**Kick-off: self-centring vise for five-axis milling**

Job shops with five-axis machines want to finish five sides of a part in one clamping. Their ordinary vises sit too low for a tilted head and must be re-zeroed for each blank size. We will build a hand-operated vise whose two jaws close equally on a fixed centre. Plan for 400 a year.

**Work**
- Jaws 125 mm wide, to suit customers' existing programs and parallels. Their work stops screw on with M8 and M6.
- Blanks 20 to 350 mm wide. Changing over the jaws within that range is acceptable.
- Raw blanks held by no more than 4 mm of their height. Finished faces held without tooth marks.
- At least 30 kN of clamping force from a torque wrench at no more than 100 Nm, through a 12 mm hexagon socket. The wrench comes off before cutting.
- Cutting forces up to 3 kN along the clamping direction.
- Centre repeats within 0.02 mm, and can be shifted at least 1 mm each way to match the machine.

**Machine**
- Raw blanks sit at least 180 mm above the table; nothing stands higher than 240 mm.
- Everything stays inside a 600 mm circle at every jaw position.
- At most 50 kg, the allowance on the smaller tilting tables.
- It mounts with M12 socket screws on T-slots at 63, 100 or 125 mm pitch, on 25 mm zero-point pins 200 mm apart, or with claws over an edge 10 mm high. Alignment tenons are 20 mm wide.
- Coolant and chips are constant. No air, oil or power reaches the table.

**Cost**

Works cost should stay under 1,800 euros, with no tooling that needs several years to pay back.

## Design

**Height against leverage**

The awkward pair of numbers is 30 kN of grip and a blank 180 mm up. Whatever pulls the jaws together sits below the work, so each jaw tries to tip outward, and its guide must hold it.

The cheap way to gain height is a low vise on a riser. A solid steel riser 500 x 125 x 100 mm weighs 49 kg by itself, which uses up the 50 kg. So I make the jaw carriers tall instead: two towers on a T-shaped rail, with small top jaws on them.

Next, where does the pull go? A screw down in the base, about 25 mm up, is well protected, but the teeth bite at 212.5 mm, a lever of 187 mm. A tower foot 100 mm long resists tipping with reactions roughly 67 mm apart. At friction 0.07, rail drag then eats 2 x 0.07 x 187/67 = 39% of the grip force. I put the spindle through the towers at 140 mm. The lever falls to 72.5 mm and the drag to 15%.

The foot could be longer, but I want 300 mm of opening, so that most blanks need no jaw change. With two 100 mm feet that already makes a 500 mm base. Feet of 150 mm would make it 600 mm, and its corners would leave the circle.

**Turning 100 Nm into 30 kN**

One spindle with a left-hand and a right-hand half moves both towers equally, and the two pulls cancel inside it. With M24 x 2 the thread radius is 11.35 mm, and lead plus friction come to 0.109. The pull is 100,000 / (2 x 11.35 x 0.109) = 40 kN at each nut. Divide by 1.15 for rail drag and 35 kN reaches the work. The low screw would have given 29 kN.

A trapezoidal Tr 24 x 5 would close faster, but the same sum gives 28 kN. So I accept the fine thread: each tower moves 2 mm a turn, and the full 300 mm takes 75 turns. The lead angle is 1.6 degrees against 4.6 of friction, so the thread holds when the wrench comes off.

The 12 mm hexagon is the hardest-worked section: 5.3 x 100,000 / 12³ = 307 MPa in shear. That calls for a strong core, and the thread wants a hard skin, so the spindle is nitrided 31CrMoV9. Fatigue at the hexagon's sharp root remains to be worked out. The nuts are 42CrMo4. Each has 28 mm of thread between polyurethane wipers, about 37 MPa on the flanks. At full opening 20.5 mm stays engaged, about 51 MPa. A nut pulls against a floor in the tower's 40 mm bore; a circlip behind it carries the tower along on opening. A 10 mm pin stops it turning but lets it float onto the spindle's axis.

**Towers and rail**

At 35 kN the tipping reaction is 35 x 72.5/67 = 38 kN. Under the rail the hooks have about 5.2 mm of contact a side. Over half the foot that is 73 MPa on average and about twice that at the end. Aluminium towers would be lighter, but I won't run aluminium at that pressure among chips. Steel meets the mass limit anyway. Base and towers are 16MnCr5, case-hardened and ground, with 0.02 mm play in height and 0.03 mm across.

The towers' backs slope at 18 degrees to let a tilted head in. That also takes about 2.4 kg off each. The base carries the same tipping moment, 2.5 kNm, or about 90 MPa at its counterbores.

**Fixing the centre**

Because the pulls cancel, the centre bearing sees only cutting force and imbalance. A boss on the spindle runs between two bronze rings. A needle thrust bearing with a 25 mm bore is 42 mm across, too big for a 40 mm housing, and a larger housing would need a wider arch in each tower. The plain rings carry 3 kN at 12.5 MPa. A fine-threaded collar takes out the end play and is then locked.

The housing drops into a pedestal from above, so the spindle lifts out as a unit. A clamp screw presses its tongue against one wall of a pocket. Two M8 screws hold the pedestal in slots that allow 1.25 mm each way. Two cone-pointed screws bear on opposite flanks of a 12 mm pin in the base and push the pedestal along. The pedestal tapers at 18 degrees, and each tower has a matching recess. The towers therefore close on each other and never on the bearing.

**Gripping by less than 4 mm**

Each top jaw has a 3 mm ledge, with a row of 25 teeth rising 3.5 mm above it. Turned round, the jaw offers a second row and a ground step 6 mm high. Between the teeth the range is 13 to 313 mm one way round and 91 to 391 mm the other. One set of jaws therefore covers the brief.

The grip tries to lift the jaw's toe with about 1,200 Nm. Two M12 screws of class 12.9, at 70 kN each, hold it with 140 x 11.25 = 1,575 Nm about the heel pad. Each must keep at least 1,200 / 22.5 = 53 kN, so the tightening method has to be proved. M10 screws at about 48 kN would give 1,080 Nm and let it lift. A ground tenon takes the 35 kN sideways. The jaws are hardened O1 tool steel.

**Making 400 a year**

The cost aim rules out forging. A die at, say, 30,000 euros adds about 37 euros to each of 800 towers in the first year, and every working face would still be milled and ground. So base, towers, jaws, pedestal and housing are milled from stock, and the round parts are turned. One tower serves both ends. Milling asks for round inside corners and undercuts open to a disc cutter; grinding asks for reliefs and run-outs. The towers' threads are plugged during hardening so that they stay soft. Standard screws, pins, circlips, O-rings, nipples and the ball plunger are bought.

Assembly starts with the centre pin, pedestal and its screws on the base. The rings, housing and collar go onto the spindle, the end play is set, and the unit drops into the pedestal. Plunger and clamp screw follow. Each tower gets its nut, pin and circlip. Both towers start on the thread together and are wound inward. The stop screw and top jaws go on last; the jaws also keep the nut pins in.

**Against the brief**

- Jaw width: met, 125 mm, with M8 and M6 threads for stops.
- Blanks 20 to 350 mm: met, 13 to 391 mm with the jaws turned.
- Grip height: met, 3.5 of 4 mm.
- Finished faces: met by ground faces 7 to 307 mm apart and steps 85 to 385 mm apart.
- Clamping force: 35 kN calculated at 100 Nm, with moly paste; to be tested.
- Cutting force 3 kN: met by calculation. The two foot screws alone hold about 2 x 25 x 0.12 = 6 kN by friction.
- Centre repeating within 0.02 mm: to be tested.
- Centre shift: met, 1.25 mm each way.
- Seat height: met, 210.5 mm against 180 mm for raw blanks one way round or the other.
- Overall height: met, 214 of 240 mm.
- Circle: met, about 515 of 600 mm with the towers fully open.
- Mass: met, 41.5 of 50 kg.
- Mountings: met, with M12 holes at 63, 100, 125 and 200 mm each side of centre, pin seats, tenon slots and a 10 mm ledge.
- Drive: met, a 12 mm hexagon turned by hand, with no air, oil or power.
- Coolant and chips: wipers on the nuts and O-rings at the bearing; to be tested.
- Cost: not costed; the parts must be priced against 1,800 euros before release. Milling from stock, one tower for both ends and bought hardware serve it.

Some weak spots stay open. With plain oil, at friction 0.10, the force drops to about 25 kN and misses the 30 kN. Friction must stay under 0.083, so the paste must be prescribed and tested under coolant. Full torque is only for work that touches both jaws; against one jaw I would stop near 10 Nm, an estimate still to be tested. Full torque there would put some 44 kN on a pedestal held by 6 kN, so the vise needs a warning plate. Rail play lets each jaw lean back about 0.015 mm at the teeth. One leaning alone shifts the centre about 0.007 mm; if the 0.02 mm test fails, the play must shrink. Beyond a 282 mm tower gap the near nut starts to cover the hexagon, and the socket's nose must be under 21 mm to follow it in. Turned jaws avoid this: a 350 mm blank needs only 259 mm.

design.py (build123d, millimetres) builds the pieces and their assembly, and ends with product, the parts list, where each made piece names the folder of its shop programs. Its other words: bodies: what moves as one, the first standing still; joins: how the copies of a body hold; joints: a tree, each at 0 in the pose drawn; flexible: thin and springy; stops: copies that meet at the end of a range; couples: gears, screws, belts and cables; order: each copy with the way it comes from, and how far; show: about six seconds of the product at work; stands: false if it is held, hung or bolted down; mounted: what a wall, door or bench holds; yearly: how many are made in a year; spec: the ratings, loads, sizes and flows of such a product.

FILE: design.py
"""Five-axis centric machine vise: 125 mm jaws on a 500 mm base, 35 kN at 100 Nm."""
from math import cos, radians, sqrt, tan

from build123d import *


WIDTH, AXIS_Z, SLOPE = 125, 140, 18  # jaw width, spindle height, lean of towers and pedestal
GAP, GAP_MIN, GAP_MAX = 210, 0, 300  # between the towers: as it stands, shut, open
PLAY, GROUND_PLAY = 0.04, 0.02  # of fits that are finish-milled, and of those that are ground to match
THREAD_PLAY = 0.1  # a screw is cut so far under size and its nut half as far over: ISO 965 6g and 6H after nitriding or plating
LEAN = tan(radians(SLOPE))
PITCH = {3: 0.5, 6: 1, 8: 1.25, 12: 1.75, 16: 1.5}
TAP_DRILL = {3: 2.5, 6: 5, 8: 6.8, 12: 10.2, 16: 14.5}
DRILL_PAST, MOUTH = 4, 0.5  # pitches drilled beyond a thread; chamfer at a hole's mouth
RUN_OUT = 0.5  # a ground slot widens so much a side at its closed ends

# Base
BASE_L, BASE_H, BASE_CORNER = 500, 45, 8
LEDGE_H, FOOT_W, FOOT_H, LEDGE_EDGE = 10, 113, 19, 0.5
RAIL_W, RAIL_T, RAIL_EDGE, NECK_W, SIDE_PLAY = 100, 12, 0.8, 87, 0.03
BOLT_X = [side * x for side in (-1, 1) for x in (63, 100, 125, 200)]
BOLT_D, BOLT_HEAD_D, BOLT_HEAD_DEPTH = 13, 20, 22  # for ISO 4762 M12
SEAT_X, SEAT_D, SEAT_DEPTH = 100, 25, 5  # 25 H7 for zero-point pins
TENON_W, TENON_DEPTH = 20, 5.5  # 20 H7 for DIN 6322 tenons
TENON_L, TENON_X, TENON_TAP = 38, 236, 10
TICK_STEP, TICKS, TICK_LONG, TICK_SHORT, TICK_DEPTH = 5, 49, 3, 1.5, 0.3
PIN_D, PIN_L, PIN_OUT, PIN_GRIP, PIN_VENT_D = 12, 28, 12, 0.01, 8  # m6 centre pin, pressed home in a stepped H7 hole

# Tower: x from its inner face, z from the underside of the base
TOWER_L, TOWER_BOTTOM, TOWER_TOP, TOWER_TOP_L = 100, 21, 181, 60
FACET, TOWER_EDGE, THROAT_W = 15, 1.5, 88
CHANNEL_W, CHANNEL_H = 58, 4
RELIEF_H, RELIEF_DEPTH = 1.4, 0.4  # run-out for the grinding wheel
ARCH_W, ARCH_DEPTH, ARCH_EDGE, RECESS_ROOM, RECESS_R = 48, 13, 2, 1.5, 3
BORE_D, BORE_EDGE = 40, 1.5
BORE_FLOOR, NOSE_D = 22, 32
KEYHOLE_X, KEYHOLE_Z, KEYHOLE_D, KEYHOLE_SLOT, KEYHOLE_DEPTH = 15, 70, 18, 9, 17
JAW_X, JAW_SCREW_Y, JAW_TAP = 32, 25, 20
HOLLOW_W, HOLLOW_DEPTH = 18, 1.2  # the jaw bears on toe and heel only, so its toe stays down at full force
JAW_TENON_W, JAW_TENON_L, JAW_TENON_H = 16, 104, 4.5  # on the line of the screws, so the jaw reverses; 125 MPa at full force
PLINTH_W, PLINTH_H = 17.6, 0.8  # the tenon stands on it, and the ground seat ends at it
JAW_SLOT_L, JAW_SLOT_DEPTH = 115, 4.8
NUT_PIN_X, NUT_PIN_D, NUT_PIN_L, NUT_PIN_HOLE_D = 34, 10, 22, 10.1  # takes the nut's torque, kept in by the top jaw
CLIP_T, CLIP_GROOVE_D, CLIP_GROOVE_W = 1.75, 42.5, 1.85  # DIN 472 40 x 1.75 takes the opening thrust

# Greasing: a nipple in the recess feeds the nut, and one in each keyhole the way and hook below it
NIPPLE_THREAD, NIPPLE_L, NIPPLE_TAP = 6, 4, 5.5
NIPPLE_X, NIPPLE_Y, NIPPLE_Z, NIPPLE_SPOT_D = 16, -17.5, 125, 12
GALLERY_D, GALLERY_W, GREASE_HOLE_D, GREASE_HOLE_X = 45, 4, 2.5, 12
FEED_Y, FEED_D, WAY_GROOVE_L, WAY_GROOVE_W, WAY_GROOVE_DEPTH = 36.5, 6, 80, 7, 0.8
CROSS_GROOVE_W, CROSS_GROOVE_DEPTH, CROSS_GROOVE_R = 3, 1.5, 4

# Top jaw: x from its ground face, z from its seat
JAW_L, JAW_H, JAW_BACK_H, JAW_SCREW_X = 42, 33, 20, 28.5
GRIP_Z, GRIP_FRONT, GRIP_BACK, GRIP_BEVEL, GRIP_ANGLE = 29.5, 3, 15, 1.5, 60
STEP_X, STEP_Z, STEP_END, STEP_R, STEP_RELIEF = 18, 23.5, 21, 0.8, 0.8
TEETH, TOOTH_PITCH, GULLET_D = 25, 5, 2.6
JAW_SCREW, JAW_SCREW_L, JAW_HEAD_Z = 12, 30, 7.5  # one size over M10, as each screw is drawn up to 70 kN
FACE_HOLE_Y, FACE_HOLE_Z, FACE_TAP = 31.5, 14, 10
END_HOLE_X, END_HOLE_Z, END_TAP = 12, 10, 10
TIP_Z = JAW_H - GRIP_BEVEL
UNDERCUT = (TIP_Z - GRIP_Z) / tan(radians(GRIP_ANGLE))

# Spindle and nuts: ISO 261 M24 x 2, left-hand at the hexagon, right-hand beyond the boss
SPINDLE_D, LEAD, THREAD_END, THREAD_EDGE = 24, 2, 188, 1.5
THREAD_START = 12  # the nuts run right up to the centre bearing
HEX_AF, HEX_L, HEX_EDGE, HEX_HOLE_D, HEX_HOLE_DEPTH = 12, 17, 0.8, 5, 8  # for an ISO 2725 socket
SEAM_X, SEAM_W, SEAM_DEPTH = 92, 0.8, 0.4
WAIST_X, WAIST_L, WAIST_D, ROOT_R = 99, 5.5, 21, 1.5  # both sides slope, to lead the nut and its wipers across
BOSS_D, BOSS_W, BOSS_X = 31.5, 3, 2
JOURNAL_D, JOURNAL_END, JOURNAL_CONE = 25, 10, 1.5  # the O-rings pass clear over the thread, then up a cone
NUT_L, NUT_PLAY, NUT_EDGE, NUT_BACK_EDGE = 34, 0.1, 0.5, 0.2  # it floats between shoulder and circlip
SOCKET_D, SOCKET_Z, MARK_X = 10.5, 14.2, 29  # the pin's socket, and the groove that marks a left hand
WIPER_D, WIPER_T, RIB_D, RIB_T = 27, 3, 28, 1.3  # threaded to the spindle's root, snapped into each end of a nut

# Opening stop: its thread is left-handed, so that the nut which runs against it tightens it
STOP_THREAD, STOP_L, STOP_TAP, STOP_RELIEF_D, STOP_RELIEF_W, STOP_EDGE = 16, 18, 22, 13.6, 4, 1
STOP_SEAT_D, STOP_D, STOP_T, STOP_HEX_AF, STOP_HEX_L = 21, 30, 6, 17, 5
STOP_FACE = GAP_MAX / 2 + ARCH_DEPTH + NUT_L - THREAD_END

# Centre bearing: its band sits between the pedestal's shoulders, which take the thrust
BAND_D, BAND_W, BAND_EDGE, HUB_D, HUB_END, BACK_END = 40, 10, 0.4, 36, 7, 11
SKIRT_DROP, SKIRT_L = 4.5, 18.5  # the band is drawn out downward
TONGUE_W, TONGUE_L, TONGUE_R, TONGUE_EDGE, DETENT_W, DETENT_DEPTH = 23, 37, 4.5, 1.2, 3.8, 1.2
TONGUE_PLAY = 0.2  # taken up by clamp screw and plunger
COLLAR_D, COLLAR_T, COLLAR_EDGE, COLLAR_BORE = 35, 4, 0.4, 25.2
SPANNER_CIRCLE, SPANNER_HOLES, SPANNER_D, SPANNER_DEPTH = 30, 6, 2, 2.5
COLLAR_THREAD, COLLAR_PITCH, COLLAR_RELIEF_D, COLLAR_RELIEF_W = 33, 0.75, 31.8, 1.3
CHAMBER_D, CHAMBER_THREAD_L = 32.25, 7.5
GLAND_D, GLAND_W, GLAND_X, CORD = 27.4, 2, 7.5, 1.5  # O-ring groove
RING_T = 1.5  # plain thrust rings (rolling ones find no room), greased for life
TAKE_UP = 0.3  # under its flange: the collar is screwed in until the boss has no end play
LOCK_THREAD, LOCK_L, LOCK_TIP, LOCK_X = 3, 3, 0.5, -2.5  # then a brass-tipped screw locks it from behind
COLLAR_IN, CHAMBER_END = BOSS_W / 2 + RING_T - BOSS_X, BOSS_W / 2 + RING_T + BOSS_X
COLLAR_OUT = HUB_END + TAKE_UP + COLLAR_T

# Pedestal: z from the top of the rail
PED_L, PED_W, PED_H, PED_FOOT_H, PED_TOP_R, PED_EDGE = 66, 44, 93, 18, 2, 0.5
PED_AXIS, CRADLE_D = AXIS_Z - BASE_H, 36.4
PED_TOP_X = PED_L / 2 - (PED_H - PED_FOOT_H) * LEAN
NOTCH_Y, NOTCH_X, NOTCH_KNEE, NOTCH_R = 7, 1.5, 42, 5
FOOT_SCREWS, FOOT_TAP = [(19, -14.5), (-19, 14.5)], 16
FOOT_SLOT_L, FOOT_SLOT_W = 10.5, 9  # the centre adjusts by 1.2 each way
CENTRING_X, CENTRING_Z, CENTRING_L, CENTRING_TAP = 7, 7.5, 20, 24
CLAMP_Z, CLAMP_L, CLAMP_SPOT_D, CLAMP_SPOT_X = 68.5, 10, 11, 14
PLUNGER_Z, PLUNGER_L, BALL_D, BALL_OUT = 64, 10, 4.5, 1.5
POCKET_Z = 57  # takes the housing's tongue
PIN_SLOT_L, PIN_SLOT_W, PIN_SLOT_DEPTH = 16, 12.1, 13

# The recess clears the pedestal, so the towers shut on each other and put no load on the centre bearing.
RECESS_Z = BASE_H + PED_FOOT_H + (PED_L / 2 + RECESS_ROOM - ARCH_DEPTH) / LEAN
RECESS_FLOOR = Plane((ARCH_DEPTH, 0, RECESS_Z), x_dir=(0, 1, 0), z_dir=(-1, 0, -LEAN))
TOWER_BACK = Plane((TOWER_TOP_L + (TOWER_TOP - AXIS_Z) * LEAN, 0, AXIS_Z), x_dir=(0, 1, 0), z_dir=(1, 0, LEAN))
BORE_GROOVES = [(BORE_FLOOR, GALLERY_D, GALLERY_W), (ARCH_DEPTH + NUT_L, CLIP_GROOVE_D, CLIP_GROOVE_W)]
WIPER_SEATS = [Location(), Pos(NUT_L, 0, 0) * Rot(0, 0, 180)]
DOWN, UPWARD = (Align.CENTER, Align.CENTER, Align.MAX), (Align.CENTER, Align.CENTER, Align.MIN)


def facing(point, normal):
    return Plane(point, z_dir=normal).location


def tapped(size, depth):
    """Blind tapped holes at the current locations."""
    CounterSinkHole(size / 2, size / 2 + MOUTH, depth, 90)
    Hole(TAP_DRILL[size] / 2, depth + DRILL_PAST * PITCH[size])


def ground_slot(length, width):
    """Slots at the current locations, with a round run-out for the wheel at each end."""
    Rectangle(length - width, width)
    with GridLocations(length - width, 0, 2, 1):
        Circle(width / 2 + RUN_OUT)


def both_sides(half):
    return half + [(-u, v) for u, v in reversed(half)]


def ticks():
    """Place and length of each tick of the rule."""
    return [(n * TICK_STEP, TICK_SHORT if n % 2 else TICK_LONG) for n in range(-TICKS, TICKS + 1)]


def tick_groove(length):
    with BuildPart() as groove:
        with BuildSketch():
            Polygon((-TICK_DEPTH, 0), (TICK_DEPTH, 0), (0, TICK_DEPTH), align=None)
        extrude(amount=-length)
        with Locations(facing((0, TICK_DEPTH / 2, -length), (0, 1, 0))):
            Cone(TICK_DEPTH, 0, TICK_DEPTH)
    return groove.part


def base_plan():
    with BuildSketch() as plan:
        Rectangle(BASE_L, WIDTH)
        chamfer(plan.vertices(), BASE_CORNER)
    return plan.sketch


def make_base():
    rail, under = (RAIL_W - SIDE_PLAY) / 2, BASE_H - RAIL_T + GROUND_PLAY
    with BuildPart() as base:
        with BuildSketch(Plane.YZ) as section:
            Polygon(*both_sides([(WIDTH / 2, 0), (WIDTH / 2, LEDGE_H), (FOOT_W / 2, LEDGE_H), (FOOT_W / 2, FOOT_H),
                                 (NECK_W / 2, FOOT_H), (NECK_W / 2, under), (rail - RAIL_EDGE, under), (rail, under + RAIL_EDGE),
                                 (rail, BASE_H - RAIL_EDGE), (rail - RAIL_EDGE, BASE_H)]), align=None)
            chamfer([section.vertices().sort_by_distance(p)[0] for p in both_sides([(WIDTH / 2, LEDGE_H), (FOOT_W / 2, FOOT_H)])], LEDGE_EDGE)
        extrude(amount=BASE_L / 2, both=True)
        extrude(base_plan(), BASE_H, mode=Mode.INTERSECT)
        with Locations((0, 0, BASE_H)):
            CounterSinkHole(PIN_D / 2, PIN_D / 2 + MOUTH, PIN_L - PIN_OUT, 90)
            Hole(PIN_VENT_D / 2)
            with Locations(*[(x, 0) for x in BOLT_X]):
                CounterBoreHole(BOLT_D / 2, BOLT_HEAD_D / 2, BOLT_HEAD_DEPTH)
            with Locations(*FOOT_SCREWS):
                tapped(8, FOOT_TAP)
        with GridLocations(2 * SEAT_X, 0, 2, 1):
            Hole(SEAT_D / 2, SEAT_DEPTH)
        with BuildSketch():
            with GridLocations(BASE_L, 0, 2, 1):
                ground_slot(2 * TENON_L, TENON_W)
        extrude(amount=TENON_DEPTH, mode=Mode.SUBTRACT)
        with Locations(*[facing((x, 0, TENON_DEPTH), (0, 0, -1)) for x in (-TENON_X, TENON_X)]):
            tapped(6, TENON_TAP)
        for size in (TICK_LONG, TICK_SHORT):
            with Locations(*[(x, -FOOT_W / 2, FOOT_H) for x, length in ticks() if length == size]):
                add(tick_groove(size), mode=Mode.SUBTRACT)
    return base.part


def bore_mouth(grow):
    """Half-axes of the nut bore where it cuts the tower's back."""
    return BORE_D / 2 + grow, BORE_D / 2 / cos(radians(SLOPE)) + grow


def nipple_seats():
    keyholes = [facing((KEYHOLE_X, side * (WIDTH / 2 - KEYHOLE_DEPTH), KEYHOLE_Z), (0, side, 0)) for side in (-1, 1)]
    return [facing((NIPPLE_X, NIPPLE_Y, NIPPLE_Z), (-1, 0, 0)), *keyholes]


def cross_groove(side):
    """Middle line (y, z) of the groove that leads grease round the rail's edge to the hook."""
    inset = CROSS_GROOVE_R - CROSS_GROOVE_DEPTH
    wall = side * (RAIL_W / 2 - inset)
    return [(side * FEED_Y, BASE_H - inset), (wall, BASE_H - inset), (wall, BASE_H - RAIL_T + inset)]


def make_tower():
    heel = TOWER_TOP_L + (TOWER_TOP - TOWER_BOTTOM) * LEAN
    with BuildPart() as tower:
        with BuildSketch(Plane.XZ):
            Polygon((0, TOWER_BOTTOM), (heel, TOWER_BOTTOM), (TOWER_TOP_L, TOWER_TOP), (0, TOWER_TOP), align=None)
        extrude(amount=WIDTH / 2, both=True)
        chamfer(tower.edges().filter_by(Axis((0, 0, 0), TOWER_BACK.y_dir)), FACET)
        chamfer(tower.edges().filter_by(Axis.Z), TOWER_EDGE)
        split(bisect_by=Plane.YZ.offset(TOWER_L), keep=Keep.BOTTOM)
        # Arch for the centre bearing, and the sloped recess for the pedestal
        with BuildSketch(Plane.YZ):
            SlotCenterToCenter(2 * AXIS_Z, ARCH_W, rotation=90)
        extrude(amount=ARCH_DEPTH, mode=Mode.SUBTRACT)
        rim = tower.edges().group_by(Axis.X)[0].filter_by_position(Axis.Y, -CHANNEL_W / 2, CHANNEL_W / 2)
        chamfer(rim.sort_by(Axis.Z)[:-1], ARCH_EDGE)
        with BuildSketch(Plane(RECESS_FLOOR.origin, x_dir=RECESS_FLOOR.z_dir, z_dir=RECESS_FLOOR.y_dir)):
            RectangleRounded(TOWER_L, ARCH_W, RECESS_R, align=(Align.MIN, Align.CENTER))
        extrude(amount=RECESS_Z, mode=Mode.SUBTRACT)
        # Guide and chip channel
        with BuildSketch(Plane.YZ):
            Polygon(*both_sides([(THROAT_W / 2, TOWER_BOTTOM), (THROAT_W / 2, BASE_H - RAIL_T), (RAIL_W / 2, BASE_H - RAIL_T),
                                 (RAIL_W / 2, BASE_H), (CHANNEL_W / 2, BASE_H),
                                 (CHANNEL_W / 2 - CHANNEL_H, BASE_H + CHANNEL_H)]), align=None)
            with Locations((0, BASE_H - RAIL_T / 2)), GridLocations(0, RAIL_T - RELIEF_H, 1, 2):
                Rectangle(RAIL_W + 2 * RELIEF_DEPTH, RELIEF_H)
        extrude(amount=TOWER_L, mode=Mode.SUBTRACT)
        # Nut seat
        with Locations(facing((TOWER_L, 0, AXIS_Z), (1, 0, 0))):
            CounterBoreHole(NOSE_D / 2, BORE_D / 2, TOWER_L - BORE_FLOOR)
        for depth in (-BORE_EDGE, 2 * BORE_EDGE):
            with BuildSketch(TOWER_BACK.offset(-depth)):
                Ellipse(*bore_mouth(BORE_EDGE - depth))
        loft(mode=Mode.SUBTRACT)
        for x, d, width in BORE_GROOVES:
            with BuildSketch(Plane.YZ.offset(x)), Locations((0, AXIS_Z)):
                Circle(d / 2)
            extrude(amount=width, mode=Mode.SUBTRACT)
        # Keyhole pockets
        for side in (-1, 1):
            with BuildSketch(Plane.XZ.offset(side * WIDTH / 2)):
                with Locations((KEYHOLE_X, KEYHOLE_Z)):
                    Rectangle(KEYHOLE_X, KEYHOLE_SLOT, align=(Align.MAX, Align.CENTER))
            extrude(amount=-side * KEYHOLE_DEPTH, mode=Mode.SUBTRACT)
            with Locations(facing((KEYHOLE_X, side * WIDTH / 2, KEYHOLE_Z), (0, side, 0))):
                CounterSinkHole(KEYHOLE_D / 2, KEYHOLE_D / 2 + MOUTH, KEYHOLE_DEPTH, 90)
        # Jaw seat
        with Locations((JAW_X, 0, TOWER_TOP)):
            Box(HOLLOW_W, WIDTH, HOLLOW_DEPTH, align=DOWN, mode=Mode.SUBTRACT)
        with BuildSketch(Plane.XY.offset(TOWER_TOP)), Locations(Location((JAW_X, 0), 90)):
            ground_slot(JAW_SLOT_L, JAW_TENON_W)
        extrude(amount=-JAW_SLOT_DEPTH, mode=Mode.SUBTRACT)
        with Locations((JAW_X, 0, TOWER_TOP - JAW_SLOT_DEPTH)), GridLocations(0, 2 * JAW_SCREW_Y, 1, 2):
            tapped(JAW_SCREW, JAW_TAP)
        with Locations((NUT_PIN_X, 0, TOWER_TOP)):
            Hole(NUT_PIN_HOLE_D / 2, TOWER_TOP - AXIS_Z)
        # Grease passages
        with Locations(facing((ARCH_DEPTH, NIPPLE_Y, NIPPLE_Z), (-1, 0, 0))):
            Hole(NIPPLE_SPOT_D / 2, NIPPLE_X - ARCH_DEPTH)
        with Locations(*nipple_seats()):
            tapped(NIPPLE_THREAD, NIPPLE_TAP)
        with BuildSketch(Plane.XY.offset(BASE_H)), Locations((KEYHOLE_X, 0)), GridLocations(0, 2 * FEED_Y, 1, 2):
            Circle(FEED_D / 2)
        extrude(amount=KEYHOLE_Z - BASE_H, mode=Mode.SUBTRACT)
        with BuildSketch(Plane.XY.offset(BASE_H)), Locations((TOWER_L / 2, 0)), GridLocations(0, 2 * FEED_Y, 1, 2):
            SlotOverall(WAY_GROOVE_L, WAY_GROOVE_W)
        extrude(amount=WAY_GROOVE_DEPTH, mode=Mode.SUBTRACT)
        with BuildSketch(Plane.YZ.offset(KEYHOLE_X)):
            for start, corner, end in map(cross_groove, (-1, 1)):
                for tip in (start, end):
                    SlotCenterPoint((Vector(corner) + Vector(tip)) / 2, tip, 2 * CROSS_GROOVE_R)
        extrude(amount=CROSS_GROOVE_W / 2, both=True, mode=Mode.SUBTRACT)
    return tower.part


def make_top_jaw():
    with BuildPart() as jaw:
        with BuildSketch(Plane.XZ) as section:
            Polygon((0, 0), (JAW_L, 0), (JAW_L, JAW_BACK_H), (STEP_END, JAW_BACK_H), (STEP_END, STEP_Z), (STEP_X, STEP_Z),
                    (STEP_X, GRIP_Z), (GRIP_BACK - UNDERCUT, GRIP_Z), (GRIP_BACK, TIP_Z), (GRIP_BACK - GRIP_BEVEL, JAW_H),
                    (GRIP_FRONT + GRIP_BEVEL, JAW_H), (GRIP_FRONT, TIP_Z), (GRIP_FRONT + UNDERCUT, GRIP_Z), (0, GRIP_Z), align=None)
            fillet(section.vertices().sort_by_distance((STEP_END, JAW_BACK_H))[0], STEP_R)
            with Locations((STEP_X, STEP_Z)):
                Rectangle(STEP_RELIEF, RELIEF_H, align=(Align.MAX, Align.MIN), mode=Mode.SUBTRACT)
        extrude(amount=WIDTH / 2, both=True)
        # Gullets part the two sharp edges into teeth
        with BuildSketch(Plane.XY.offset(GRIP_Z)):
            with Locations((GRIP_FRONT, 0), (GRIP_BACK, 0)), GridLocations(0, TOOTH_PITCH, 1, TEETH - 1):
                Circle(GULLET_D / 2)
        extrude(amount=JAW_H - GRIP_Z, mode=Mode.SUBTRACT)
        with Locations((JAW_SCREW_X, 0, 0)):
            Box(JAW_TENON_W - GROUND_PLAY, JAW_TENON_L, JAW_TENON_H, align=DOWN)
            Box(PLINTH_W, WIDTH, PLINTH_H, align=DOWN)
        # The chamfer clears the fillet under an ISO 4762 head
        with Locations((JAW_SCREW_X, 0, JAW_HEAD_Z)), GridLocations(0, 2 * JAW_SCREW_Y, 1, 2):
            Cylinder(BOLT_HEAD_D / 2, JAW_H, align=UPWARD, mode=Mode.SUBTRACT)
            CounterSinkHole(BOLT_D / 2, BOLT_D / 2 + MOUTH, counter_sink_angle=90)
        # Threads for work stops
        with Locations(*[facing((0, y, FACE_HOLE_Z), (-1, 0, 0)) for y in (-FACE_HOLE_Y, 0, FACE_HOLE_Y)]):
            tapped(8, FACE_TAP)
        with Locations(*[facing((END_HOLE_X, side * WIDTH / 2, END_HOLE_Z), (0, side, 0)) for side in (-1, 1)]):
            tapped(6, END_TAP)
    return jaw.part


def make_spindle():
    r, root, journal, cone = SPINDLE_D / 2, SPINDLE_D / 2 - THREAD_EDGE, JOURNAL_D / 2, JOURNAL_END + JOURNAL_CONE
    tip, corner, waist_end = -THREAD_END - HEX_L, HEX_AF / sqrt(3), WAIST_X + WAIST_L
    near, far = BOSS_X - BOSS_W / 2, BOSS_X + BOSS_W / 2
    with BuildPart() as spindle:
        with BuildSketch() as section:
            Polygon((tip, 0), (THREAD_END, 0), (THREAD_END, root), (THREAD_END - THREAD_EDGE, r),
                    (waist_end, r), (waist_end - THREAD_EDGE, WAIST_D / 2), (WAIST_X + THREAD_EDGE, WAIST_D / 2), (WAIST_X, r),
                    (cone, r), (JOURNAL_END, journal), (far, journal), (far, BOSS_D / 2),
                    (near, BOSS_D / 2), (near, journal), (-JOURNAL_END, journal), (-cone, r),
                    (THREAD_EDGE - THREAD_END, r), (-THREAD_END, root), (-THREAD_END, corner),
                    (tip + HEX_EDGE, corner), (tip, corner - HEX_EDGE), align=None)
            fillet(section.vertices().sort_by_distance((WAIST_X + WAIST_L / 2, 0))[:2], ROOT_R)
            with Locations((SEAM_X, r)):
                Rectangle(SEAM_W, SEAM_DEPTH, align=(Align.MIN, Align.MAX), mode=Mode.SUBTRACT)
        revolve(axis=Axis.X)
        with BuildSketch(Plane.YZ.offset(tip)):
            Circle(r)
            RegularPolygon(HEX_AF / 2, 6, major_radius=False, mode=Mode.SUBTRACT)
        extrude(amount=HEX_L, mode=Mode.SUBTRACT)
        with Locations(facing((tip, 0, 0), (-1, 0, 0))):
            CounterSinkHole(HEX_HOLE_D / 2, HEX_HOLE_D / 2 + MOUTH, HEX_HOLE_DEPTH, 60)
        with Locations(facing((THREAD_END, 0, 0), (1, 0, 0))):
            CounterSinkHole(STOP_THREAD / 2, (STOP_THREAD + MOUTH) / 2, STOP_TAP, 60)
            Hole(TAP_DRILL[STOP_THREAD] / 2, STOP_TAP + DRILL_PAST * PITCH[STOP_THREAD])
    return spindle.part


def make_stop_screw():
    shank, relief, back = STOP_THREAD / 2, STOP_RELIEF_D / 2, STOP_FACE + STOP_T
    with BuildPart() as screw:
        with BuildSketch() as section:
            Polygon((-STOP_L, 0), (back, 0), (back, STOP_D / 2), (STOP_FACE, STOP_D / 2), (STOP_FACE, STOP_SEAT_D / 2),
                    (0, STOP_SEAT_D / 2), (0, relief), (shank - relief - STOP_RELIEF_W, relief), (-STOP_RELIEF_W, shank),
                    (STOP_EDGE - STOP_L, shank), (-STOP_L, shank - STOP_EDGE), align=None)
            fillet(section.vertices().group_by(Axis.Y)[1], ROOT_R)
        revolve(axis=Axis.X)
        with BuildSketch(Plane.YZ.offset(back)):
            RegularPolygon(STOP_HEX_AF / 2, 6, major_radius=False)
        extrude(amount=STOP_HEX_L)
    return screw.part


def make_wiper():
    with BuildPart() as wiper:
        with BuildSketch():
            Polygon((0, SPINDLE_D / 2), (WIPER_T, SPINDLE_D / 2), (WIPER_T, RIB_D / 2), (WIPER_T - RIB_T, RIB_D / 2),
                    (WIPER_T - RIB_T, WIPER_D / 2), (0, WIPER_D / 2), align=None)
        revolve(axis=Axis.X)
    return wiper.part


def make_nut(left):
    shoulder = BORE_FLOOR - ARCH_DEPTH
    nose, body = (NOSE_D - 2 * NUT_PLAY) / 2, (BORE_D - NUT_PLAY) / 2
    with BuildPart() as nut:
        with BuildSketch():
            Polygon((0, SPINDLE_D / 2), (NUT_L, SPINDLE_D / 2), (NUT_L, body - NUT_BACK_EDGE), (NUT_L - NUT_BACK_EDGE, body),
                    (shoulder + NUT_EDGE, body), (shoulder, body - NUT_EDGE), (shoulder, nose),
                    (NUT_EDGE, nose), (0, nose - NUT_EDGE), align=None)
            if left:
                with Locations((MARK_X, body)):
                    Rectangle(SEAM_W, SEAM_DEPTH, align=Align.MAX, mode=Mode.SUBTRACT)
        revolve(axis=Axis.X)
        with Locations(*WIPER_SEATS):
            add(make_wiper(), mode=Mode.SUBTRACT)
        with Locations((NUT_PIN_X - ARCH_DEPTH, 0, SOCKET_Z)):
            Cylinder(SOCKET_D / 2, body, align=UPWARD, mode=Mode.SUBTRACT)
        with Locations(facing((GREASE_HOLE_X, -body, 0), (0, -1, 0))):
            Hole(GREASE_HOLE_D / 2, body)
    return nut.part


def pedestal_outline():
    with BuildSketch() as outline:
        Polygon(*both_sides([(PED_L / 2, 0), (PED_L / 2, PED_FOOT_H), (PED_TOP_X, PED_H)]), align=None)
        fillet(outline.vertices().group_by(Axis.Y)[-1], PED_TOP_R)
    return outline.sketch


def pedestal_notch():
    """Room for a foot screw and its key, seen from the side."""
    with BuildSketch() as notch:
        Polygon((NOTCH_X, PED_FOOT_H), (PED_L, PED_FOOT_H), (PED_L, AXIS_Z), (PED_TOP_X, AXIS_Z),
                (PED_TOP_X, NOTCH_KNEE), align=None)
        fillet(notch.vertices().sort_by(Axis.X)[0], NOTCH_R)
    return notch.sketch


def make_pedestal():
    with BuildPart() as pedestal:
        extrude(Plane.XZ * pedestal_outline(), PED_W / 2, both=True)
        chamfer(pedestal.faces().filter_by(Axis.Y).edges(), PED_EDGE)
        for turn in (0, 180):
            extrude(Plane.XZ.rotated((0, 0, turn)).offset(NOTCH_Y) * pedestal_notch(), PED_W, mode=Mode.SUBTRACT)
        with Locations(facing((0, 0, PED_AXIS), (1, 0, 0))):
            Hole(CRADLE_D / 2)
        with BuildSketch(Plane.YZ.offset(BAND_W / 2)), Locations((0, PED_AXIS)):
            SlotCenterToCenter(2 * SKIRT_DROP, BAND_D, rotation=90)
        extrude(amount=-BAND_W, mode=Mode.SUBTRACT)
        with BuildSketch(Plane.XY.offset(POCKET_Z)), Locations((-TONGUE_PLAY / 2, 0)):
            RectangleRounded(BAND_W + TONGUE_PLAY, TONGUE_W + TONGUE_PLAY, TONGUE_R)
        extrude(amount=PED_H, mode=Mode.SUBTRACT)
        with BuildSketch():
            SlotOverall(PIN_SLOT_L, PIN_SLOT_W)
        extrude(amount=PIN_SLOT_DEPTH, mode=Mode.SUBTRACT)
        with BuildSketch(), Locations(*FOOT_SCREWS):
            SlotOverall(FOOT_SLOT_L, FOOT_SLOT_W)
        extrude(amount=PED_FOOT_H, mode=Mode.SUBTRACT)
        with Locations(*[facing((x, -PED_W / 2, CENTRING_Z), (0, -1, 0)) for x in (-CENTRING_X, CENTRING_X)]):
            tapped(8, CENTRING_TAP)
        with Locations(facing((0, -PED_W / 2, PLUNGER_Z), (0, -1, 0))):
            Hole(4, PED_W / 2)
        with Locations(facing((-PED_L / 2, 0, CLAMP_Z), (-1, 0, 0))):
            CounterBoreHole(4, CLAMP_SPOT_D / 2, PED_L / 2 - CLAMP_SPOT_X, PED_L / 2)
    return pedestal.part


def band_outline():
    with BuildSketch() as outline, Locations((0, -SKIRT_DROP / 2)):
        SlotCenterToCenter(SKIRT_DROP, BAND_D - PLAY, rotation=90)
    return outline.sketch


def tongue_section():
    with BuildSketch() as section, Locations((PLAY / 2, 0)):
        RectangleRounded(BAND_W - PLAY, TONGUE_W, TONGUE_R)
    return section.sketch


def make_housing():
    with BuildPart() as housing:
        extrude(Plane.YZ.offset(BAND_W / 2) * band_outline(), BAND_W - PLAY, dir=(-1, 0, 0))
        chamfer(housing.faces().filter_by(Axis.X).edges(), BAND_EDGE)
        split(bisect_by=Plane.XY.offset(-SKIRT_L))
        extrude(Plane.XY.offset(-TONGUE_L) * tongue_section(), TONGUE_L - SKIRT_L)
        chamfer(housing.edges().group_by(Axis.Z)[0], TONGUE_EDGE)
        with Locations((0, -TONGUE_W / 2, PLUNGER_Z - PED_AXIS)):
            Box(BAND_W, 2 * DETENT_DEPTH, DETENT_W, mode=Mode.SUBTRACT)
        for d, end in ((HUB_D, -HUB_END), (COLLAR_D, BACK_END)):
            with BuildSketch(Plane.YZ):
                Circle(d / 2)
            extrude(amount=end)
        with Locations(facing((-HUB_END, 0, 0), (-1, 0, 0))):
            CounterBoreHole(COLLAR_BORE / 2, CHAMBER_D / 2, HUB_END + CHAMBER_END)
            Hole(COLLAR_THREAD / 2, CHAMBER_THREAD_L)
        with Locations(Plane.YZ.offset(GLAND_X)):
            Cylinder(GLAND_D / 2, GLAND_W, mode=Mode.SUBTRACT)
        with Locations(facing((LOCK_X, BAND_D / 2, 0), (0, 1, 0))):
            Hole(LOCK_THREAD / 2, BAND_D / 2)
    return housing.part


def make_collar():
    seat, thread, rim, relief = COLLAR_OUT - COLLAR_T, COLLAR_THREAD / 2, COLLAR_D / 2, COLLAR_RELIEF_D / 2
    with BuildPart() as collar:
        with BuildSketch():
            Polygon((COLLAR_IN, COLLAR_BORE / 2), (COLLAR_OUT, COLLAR_BORE / 2), (COLLAR_OUT, rim - COLLAR_EDGE),
                    (COLLAR_OUT - COLLAR_EDGE, rim), (seat, rim), (seat, relief), (seat - COLLAR_RELIEF_W, relief),
                    (seat - COLLAR_RELIEF_W, thread), (COLLAR_IN + MOUTH, thread), (COLLAR_IN, thread - MOUTH), align=None)
            with Locations((GLAND_X, 0)):
                Rectangle(GLAND_W, GLAND_D, mode=Mode.SUBTRACT)
        revolve(axis=Axis.X)
        with Locations(Plane.YZ.offset(COLLAR_OUT)), PolarLocations(SPANNER_CIRCLE / 2, SPANNER_HOLES):
            Hole(SPANNER_D / 2, SPANNER_DEPTH)
    return collar.part


def make_thrust_ring():
    """Its chamfer clears the root of the boss."""
    with BuildPart() as ring:
        with BuildSketch(Plane.YZ):
            Circle(BOSS_D / 2)
        extrude(amount=RING_T)
        with Locations(facing((0, 0, 0), (-1, 0, 0))):
            CounterSinkHole(COLLAR_BORE / 2, COLLAR_BORE / 2 + MOUTH, counter_sink_angle=90)
    return ring.part


# Standard parts
def make_cap_screw(size, length):
    head, key = {8: (13, 6), 12: (18, 10)}[size]
    with BuildPart() as screw:
        Cylinder(size / 2, length, align=DOWN)
        with Locations((0, 0, size)):
            Cylinder(head / 2, size, align=DOWN)
        rims = screw.edges().filter_by(GeomType.CIRCLE).sort_by(Axis.Z)
        chamfer([rims[0], rims[-1]], 0.6)
        with BuildSketch(Plane.XY.offset(size)):
            RegularPolygon(key / 2, 6, major_radius=False)
        extrude(amount=-0.55 * size, mode=Mode.SUBTRACT)
    return screw.part


def make_set_screw(length, point=0.6):
    """M8, with a flat point or a cone of the given height."""
    with BuildPart() as screw:
        Cylinder(4, length, align=DOWN)
        chamfer(screw.edges().sort_by(Axis.Z)[0], point)
        chamfer(screw.edges().sort_by(Axis.Z)[-1], 0.6)
        with BuildSketch():
            RegularPolygon(2, 6, major_radius=False)
        extrude(amount=-4, mode=Mode.SUBTRACT)
    return screw.part


def make_plunger():
    with BuildPart() as plunger:
        Cylinder(4, PLUNGER_L, align=DOWN)
        chamfer(plunger.edges().filter_by(GeomType.CIRCLE), 0.5)
        Box(8, 1.2, 3, mode=Mode.SUBTRACT)
        with Locations((0, 0, BALL_D / 2 - BALL_OUT - PLUNGER_L)):
            Sphere(BALL_D / 2)
    return plunger.part


def make_lock_screw():
    with BuildPart() as screw:
        Cylinder(LOCK_THREAD / 2, LOCK_L, align=DOWN)
        Cylinder(1, LOCK_L + LOCK_TIP, align=DOWN)
        with BuildSketch():
            RegularPolygon(0.75, 6, major_radius=False)
        extrude(amount=-1.5, mode=Mode.SUBTRACT)
    return screw.part


def make_pin(d, length, puller=None):
    """A dowel, with a thread of the given size to pull it by."""
    with BuildPart() as pin:
        Cylinder(d / 2, length, align=UPWARD)
        chamfer(pin.edges().filter_by(GeomType.CIRCLE), d / 10)
        if puller:
            with Locations((0, 0, length)):
                Hole(puller / 2, d)
    return pin.part


def make_circlip():
    with BuildPart() as clip:
        with BuildSketch(Plane.YZ):
            Circle(CLIP_GROOVE_D / 2)
            with Locations((0, 0.8)):
                Circle(18.15, mode=Mode.SUBTRACT)
            Rectangle(14, CLIP_GROOVE_D, align=(Align.CENTER, Align.MIN), mode=Mode.SUBTRACT)
            with PolarLocations(18.3, 2, 65, 100):
                Circle(2.8)
                Circle(1.25, mode=Mode.SUBTRACT)
        extrude(amount=CLIP_T)
    return clip.part


def make_nipple():
    with BuildPart() as nipple:
        Cylinder(NIPPLE_THREAD / 2, NIPPLE_L, align=DOWN)
        with BuildSketch():
            RegularPolygon(3.5, 6, major_radius=False)
        extrude(amount=3)
        with Locations((0, 0, 3)):
            Cone(1, 2.5, 1, align=DOWN, mode=Mode.SUBTRACT)
    return nipple.part


def make_o_ring():
    with BuildPart() as seal:
        Torus((JOURNAL_D + CORD) / 2, CORD / 2)
    return seal.part


if __name__ == "__main__":
    tower, jaw, wiper, nipple = make_tower(), make_top_jaw(), make_wiper(), make_nipple()
    ends = [Rot(0, 0, 180), Rot(0, 0, 0)]
    towers = near, far = [end * Pos(GAP / 2, 0, 0) for end in ends]
    axis, rail, nut_seat = Pos(0, 0, AXIS_Z), Pos(0, 0, BASE_H), Pos(ARCH_DEPTH, 0, AXIS_Z)
    seats = [place * Pos(JAW_X, 0, TOWER_TOP) for place in towers]
    cone_y = CENTRING_X - PIN_D / sqrt(2) - 1 - CENTRING_L  # both cones touch the centre pin
    assembly = Compound(children=[
        make_base(),  # Base-1
        rail * Pos(0, 0, PIN_OUT - PIN_L) * make_pin(PIN_D + PIN_GRIP, PIN_L),  # Centre pin-1
        rail * make_pedestal(),  # Pedestal-1
        *[rail * Pos(x, y, PED_FOOT_H) * make_cap_screw(8, 30) for x, y in FOOT_SCREWS],  # Foot screw
        *[rail * Pos(s * CENTRING_X, cone_y, CENTRING_Z) * Rot(90, 0, 0) * make_set_screw(CENTRING_L, 3) for s in (-1, 1)],  # Centring screw
        rail * Pos(PLAY - BAND_W / 2 - CLAMP_L, 0, CLAMP_Z) * Rot(0, -90, 0) * make_set_screw(CLAMP_L),  # Clamp screw-1
        rail * Pos(0, -PED_W / 2, PLUNGER_Z) * Rot(90, 0, 0) * make_plunger(),  # Ball plunger-1
        axis * make_housing(),  # Bearing housing-1
        axis * ends[0] * make_collar(),  # Bearing collar-1
        axis * facing((LOCK_X, COLLAR_THREAD / 2 + LOCK_TIP + LOCK_L, 0), (0, 1, 0)) * make_lock_screw(),  # Lock screw-1
        *[axis * Pos(BOSS_X, 0, 0) * end * Pos(BOSS_W / 2, 0, 0) * make_thrust_ring() for end in ends],  # Thrust ring
        *[axis * end * Pos(GLAND_X, 0, 0) * Rot(0, 90, 0) * make_o_ring() for end in ends],  # O-ring
        axis * make_spindle(),  # Spindle-1
        axis * Pos(THREAD_END, 0, 0) * make_stop_screw(),  # Stop screw-1
        *[place * tower for place in towers],  # Tower
        near * nut_seat * make_nut(left=True),  # Left-hand nut-1
        far * nut_seat * make_nut(left=False),  # Right-hand nut-1
        *[near * nut_seat * place * wiper for place in WIPER_SEATS],  # Left-hand wiper
        *[far * nut_seat * place * wiper for place in WIPER_SEATS],  # Right-hand wiper
        *[place * nut_seat * Pos(NUT_L, 0, 0) * make_circlip() for place in towers],  # Circlip
        *[place * axis * Pos(NUT_PIN_X, 0, SOCKET_Z) * make_pin(NUT_PIN_D, NUT_PIN_L, 6) for place in towers],  # Nut pin
        *[place * seat * nipple for place in towers for seat in nipple_seats()],  # Grease nipple
        *[seat * Pos(-JAW_SCREW_X, 0, 0) * jaw for seat in seats],  # Top jaw
        *[seat * Pos(0, s * JAW_SCREW_Y, JAW_HEAD_Z) * make_cap_screw(JAW_SCREW, JAW_SCREW_L) for seat in seats for s in (-1, 1)],  # Jaw screw
    ])

SHUT, OPEN = (GAP - GAP_MIN) / 2, (GAP - GAP_MAX) / 2  # each tower's travel toward the middle
DEGREES = 360 / LEAD  # of the spindle for each millimetre


def put(way, travel, *copies):
    return {"put": list(copies), "from": way, "travel": travel}


def pair(name, n):
    return [f"{name}-{2 * n - 1}", f"{name}-{2 * n}"]


def nipples(n):
    return [f"Grease nipple-{3 * n - k}" for k in (2, 1, 0)]


def slide(n, hand):
    return [f"Tower-{n}", f"{hand} nut-1", *pair(f"{hand} wiper", 1), f"Circlip-{n}", f"Nut pin-{n}", *nipples(n),
            f"Top jaw-{n}", *pair("Jaw screw", n)]


def tower_steps(n, hand, s):
    inner, outer = [-s, 0, 0], [s, 0, 0]
    return [{"put": [f"Tower-{n}"]},
            *[put(way, 30, copy) for way, copy in zip((inner, [0, -s, 0], [0, s, 0]), nipples(n))],
            {"group": f"nut {n}", "steps": [{"put": [f"{hand} nut-1"]}, put(inner, 10, f"{hand} wiper-1"), put(outer, 10, f"{hand} wiper-2")]},
            put(outer, 80, f"@nut {n}"), put(UP, 30, f"Nut pin-{n}"), put(outer, 50, f"Circlip-{n}")]


def thread(male, d, pitch, start, end):
    return {"male": male, "d": d, "pitch": pitch, "from": start, "to": end}


UP, FRONT, REAR, NEAR, FAR = [0, 0, 1], [0, -1, 0], [0, 1, 0], [-1, 0, 0], [1, 0, 0]
CASE_STEEL, ALLOY_STEEL, BLACK = "case-hardening steel 16MnCr5", "alloy steel 42CrMo4", "blackened steel"
# Threads are listed without their hand: those of the near spindle half, its nut and wipers, and the stop screw are left-handed
NUT_THREAD = [thread(False, SPINDLE_D, LEAD, [WIPER_T, 0, 0], [NUT_L - WIPER_T, 0, 0])]
WIPER = {"material": "rubber PU", "finish": "black rubber", "threads": [thread(False, SPINDLE_D, LEAD, [0, 0, 0], [WIPER_T, 0, 0])]}

product = {
    "name": "Five-axis centric machine vise",
    "yearly": 400,
    "pieces": {  # the ground faces of blackened pieces are bright
        "Base": {"folder": "base", "material": CASE_STEEL, "finish": "ground steel", "inside": BLACK},  # black all over, but for the ground rail and underside
        "Tower": {"folder": "tower", "material": CASE_STEEL, "finish": BLACK},
        "Top jaw": {"folder": "top_jaw", "material": "tool steel O1", "finish": BLACK},
        "Pedestal": {"folder": "pedestal", "material": ALLOY_STEEL, "finish": BLACK},
        "Spindle": {"folder": "spindle", "material": "nitriding steel 31CrMoV9", "finish": BLACK,
                    "threads": [thread(True, SPINDLE_D, LEAD, [s * THREAD_START, 0, 0], [s * THREAD_END, 0, 0]) for s in (-1, 1)]},
        "Left-hand nut": {"folder": "left_hand_nut", "material": ALLOY_STEEL, "finish": BLACK, "threads": NUT_THREAD},
        "Right-hand nut": {"folder": "right_hand_nut", "material": ALLOY_STEEL, "finish": BLACK, "threads": NUT_THREAD},
        "Bearing housing": {"folder": "housing", "material": ALLOY_STEEL, "finish": "bright nickel",
                            "threads": [thread(False, COLLAR_THREAD, COLLAR_PITCH, [-HUB_END, 0, 0], [CHAMBER_THREAD_L - HUB_END, 0, 0])]},
        "Bearing collar": {"folder": "collar", "material": ALLOY_STEEL, "finish": "bright nickel",
                           "threads": [thread(True, COLLAR_THREAD, COLLAR_PITCH, [COLLAR_IN, 0, 0], [HUB_END, 0, 0])]},
        "Thrust ring": {"folder": "thrust_ring", "material": "bronze CuAl10", "finish": "bronze"},
        "Stop screw": {"folder": "stop_screw", "material": ALLOY_STEEL, "finish": BLACK,
                       "threads": [thread(True, STOP_THREAD, PITCH[STOP_THREAD], [-STOP_RELIEF_W, 0, 0], [-STOP_L, 0, 0])]},
        "Left-hand wiper": {"folder": "left_hand_wiper", **WIPER},
        "Right-hand wiper": {"folder": "right_hand_wiper", **WIPER},
        "Centre pin": {"bought": "hardened dowel pin ISO 8734 12 m6 x 28", "material": "bearing steel 100Cr6", "finish": "steel"},
        "Foot screw": {"bought": "ISO4762 M8x30", "finish": BLACK},  # class 12.9
        "Jaw screw": {"bought": "ISO4762 M12x30", "finish": BLACK},  # class 12.9
        "Lock screw": {"bought": "brass-tipped socket set screw M3x3", "material": "steel", "finish": BLACK,
                       "threads": [thread(True, LOCK_THREAD, PITCH[LOCK_THREAD], [0, 0, 0], [0, 0, -LOCK_L])]},
        "Clamp screw": {"bought": "ISO4026 M8x10", "finish": BLACK},
        "Centring screw": {"bought": "cone-point set screw ISO 4027 M8x20", "material": "steel", "finish": BLACK,
                           "threads": [thread(True, 8, PITCH[8], [0, 0, 0], [0, 0, 3 - CENTRING_L])]},
        "Ball plunger": {"bought": "slotted spring ball plunger M8x10", "material": "stainless steel 303", "finish": "stainless steel",
                         "threads": [thread(True, 8, PITCH[8], [0, 0, 0], [0, 0, -PLUNGER_L])]},
        "Nut pin": {"bought": "hardened pull dowel ISO 8735 10 m6 x 22", "material": "bearing steel 100Cr6", "finish": "steel"},
        "Circlip": {"bought": "internal circlip DIN 472 40x1.75", "material": "spring steel", "finish": BLACK, "flexible": True},
        "Grease nipple": {"bought": "flush grease nipple DIN 3405 A M6", "material": "steel", "finish": "zinc steel",
                          "threads": [thread(True, NIPPLE_THREAD, PITCH[NIPPLE_THREAD], [0, 0, 0], [0, 0, -NIPPLE_L])]},
        "O-ring": {"bought": "ORING 25x1.5", "material": "rubber NBR"},
    },
    "bodies": {
        "base": ["Base-1"],
        "spindle": ["Spindle-1", "Stop screw-1"],
        "near jaw": slide(1, "Left-hand"),
        "far jaw": slide(2, "Right-hand"),
    },
    "joins": [  # stop screw (drawn up to 100 Nm) and plunger are also set with threadlocker
        ["Centre pin-1", "Base-1", "press"],
        *[[f"Circlip-{n}", f"Tower-{n}", "snap"] for n in (1, 2)],
        # The wipers are bonded against turning while a threaded mandrel holds them in step with their nut.
        *[[copy, f"{hand} nut-1", "glue"] for hand in ("Left-hand", "Right-hand") for copy in pair(f"{hand} wiper", 1)],
    ],
    "joints": [
        {"name": "spindle", "type": "hinge", "on": "base", "moves": "spindle", "at": [0, 0, AXIS_Z], "axis": FAR,
         "range": [OPEN * DEGREES, SHUT * DEGREES]},
        {"name": "near jaw", "type": "slide", "on": "base", "moves": "near jaw", "at": [-GAP / 2, 0, BASE_H], "axis": FAR, "range": [OPEN, SHUT]},
        {"name": "far jaw", "type": "slide", "on": "base", "moves": "far jaw", "at": [GAP / 2, 0, BASE_H], "axis": NEAR, "range": [OPEN, SHUT]},
    ],
    "couples": [
        {"follows": "near jaw", "drive": "spindle", "ratio": 1 / DEGREES, "between": ["Left-hand nut-1", "Spindle-1"], "left": True},
        {"follows": "far jaw", "drive": "spindle", "ratio": 1 / DEGREES, "between": ["Right-hand nut-1", "Spindle-1"]},
        *[{"follows": "near jaw", "drive": "spindle", "ratio": 1 / DEGREES, "between": [c, "Spindle-1"], "left": True} for c in pair("Left-hand wiper", 1)],
        *[{"follows": "far jaw", "drive": "spindle", "ratio": 1 / DEGREES, "between": [c, "Spindle-1"]} for c in pair("Right-hand wiper", 1)],
    ],
    "stops": [
        {"joint": "spindle", "at": SHUT * DEGREES, "between": ["Tower-1", "Tower-2"]},
        {"joint": "spindle", "at": OPEN * DEGREES, "between": ["Right-hand nut-1", "Stop screw-1"]},
    ],
    # Screwed pieces go in turning, and both towers are wound on together by turning the spindle
    "order": [
        {"put": ["Base-1"]},
        put(UP, 20, "Centre pin-1"),
        put(UP, 20, "Pedestal-1"),
        put(UP, 110, *pair("Foot screw", 1)),
        put(FRONT, 25, *pair("Centring screw", 1)),
        {"group": "spindle unit", "steps": [
            {"put": ["Spindle-1"]},
            put(NEAR, 220, "Thrust ring-1"),
            put(FAR, 220, "Thrust ring-2"),
            {"group": "housing", "steps": [{"put": ["Bearing housing-1"]}, put(FAR, 10, "O-ring-2")]},
            put(FAR, 220, "@housing"),
            {"group": "collar", "steps": [{"put": ["Bearing collar-1"]}, put(NEAR, 10, "O-ring-1")]},
            put(NEAR, 220, "@collar"),
            put(REAR, 10, "Lock screw-1")]},
        put(UP, 50, "@spindle unit"),
        put(FRONT, 20, "Ball plunger-1"),
        put(NEAR, 15, "Clamp screw-1"),
        {"group": "near tower", "steps": tower_steps(1, "Left-hand", -1)},
        put(NEAR, 150, "@near tower"),
        {"group": "far tower", "steps": tower_steps(2, "Right-hand", 1)},
        put(FAR, 150, "@far tower"),
        put(FAR, 20, "Stop screw-1"),
        put(UP, 10, *pair("Top jaw", 1)),
        put(UP, 50, *pair("Jaw screw", 1), *pair("Jaw screw", 2)),
    ],
    "show": [
        {"move": {"spindle": SHUT * DEGREES}, "seconds": 2.5},
        {"move": {"spindle": OPEN * DEGREES}, "seconds": 3},
        {"move": {"spindle": 0}, "seconds": 1},
    ],
    "stands": False,
    "mounted": ["Base-1"],
    "spec": {
        "size": [BASE_L, WIDTH, TOWER_TOP + JAW_H],
        "grams": 41500,
        # 100 Nm from a torque wrench gives 35 kN with moly paste, fed through the nipples and kept in the nuts by their wipers (friction 0.07).
        "work": [{"drive": "spindle", "by": "arm", "out": "far jaw", "travel": SHUT - OPEN, "newtons": 35000, "rated": 100000}],
        "loads": [
            {"joint": "spindle", "newton_metres": 100},
            # Listed one by one, the two clamping forces always act together and cancel in the spindle
            *[{"on": f"Top jaw-{n}", "newtons": 35000, "way": [s, 0, 0],
               "at": [s * (GAP / 2 + JAW_X - JAW_SCREW_X + GRIP_FRONT), 0, TOWER_TOP + TIP_Z]} for n, s in ((1, -1), (2, 1))],
        ],
        "mates": [["Base-1", "holes 200"], ["Top jaw-1", "M8"], ["Top jaw-1", "M6"], ["Spindle-1", f"hexagon {HEX_AF}"]],
    },
}
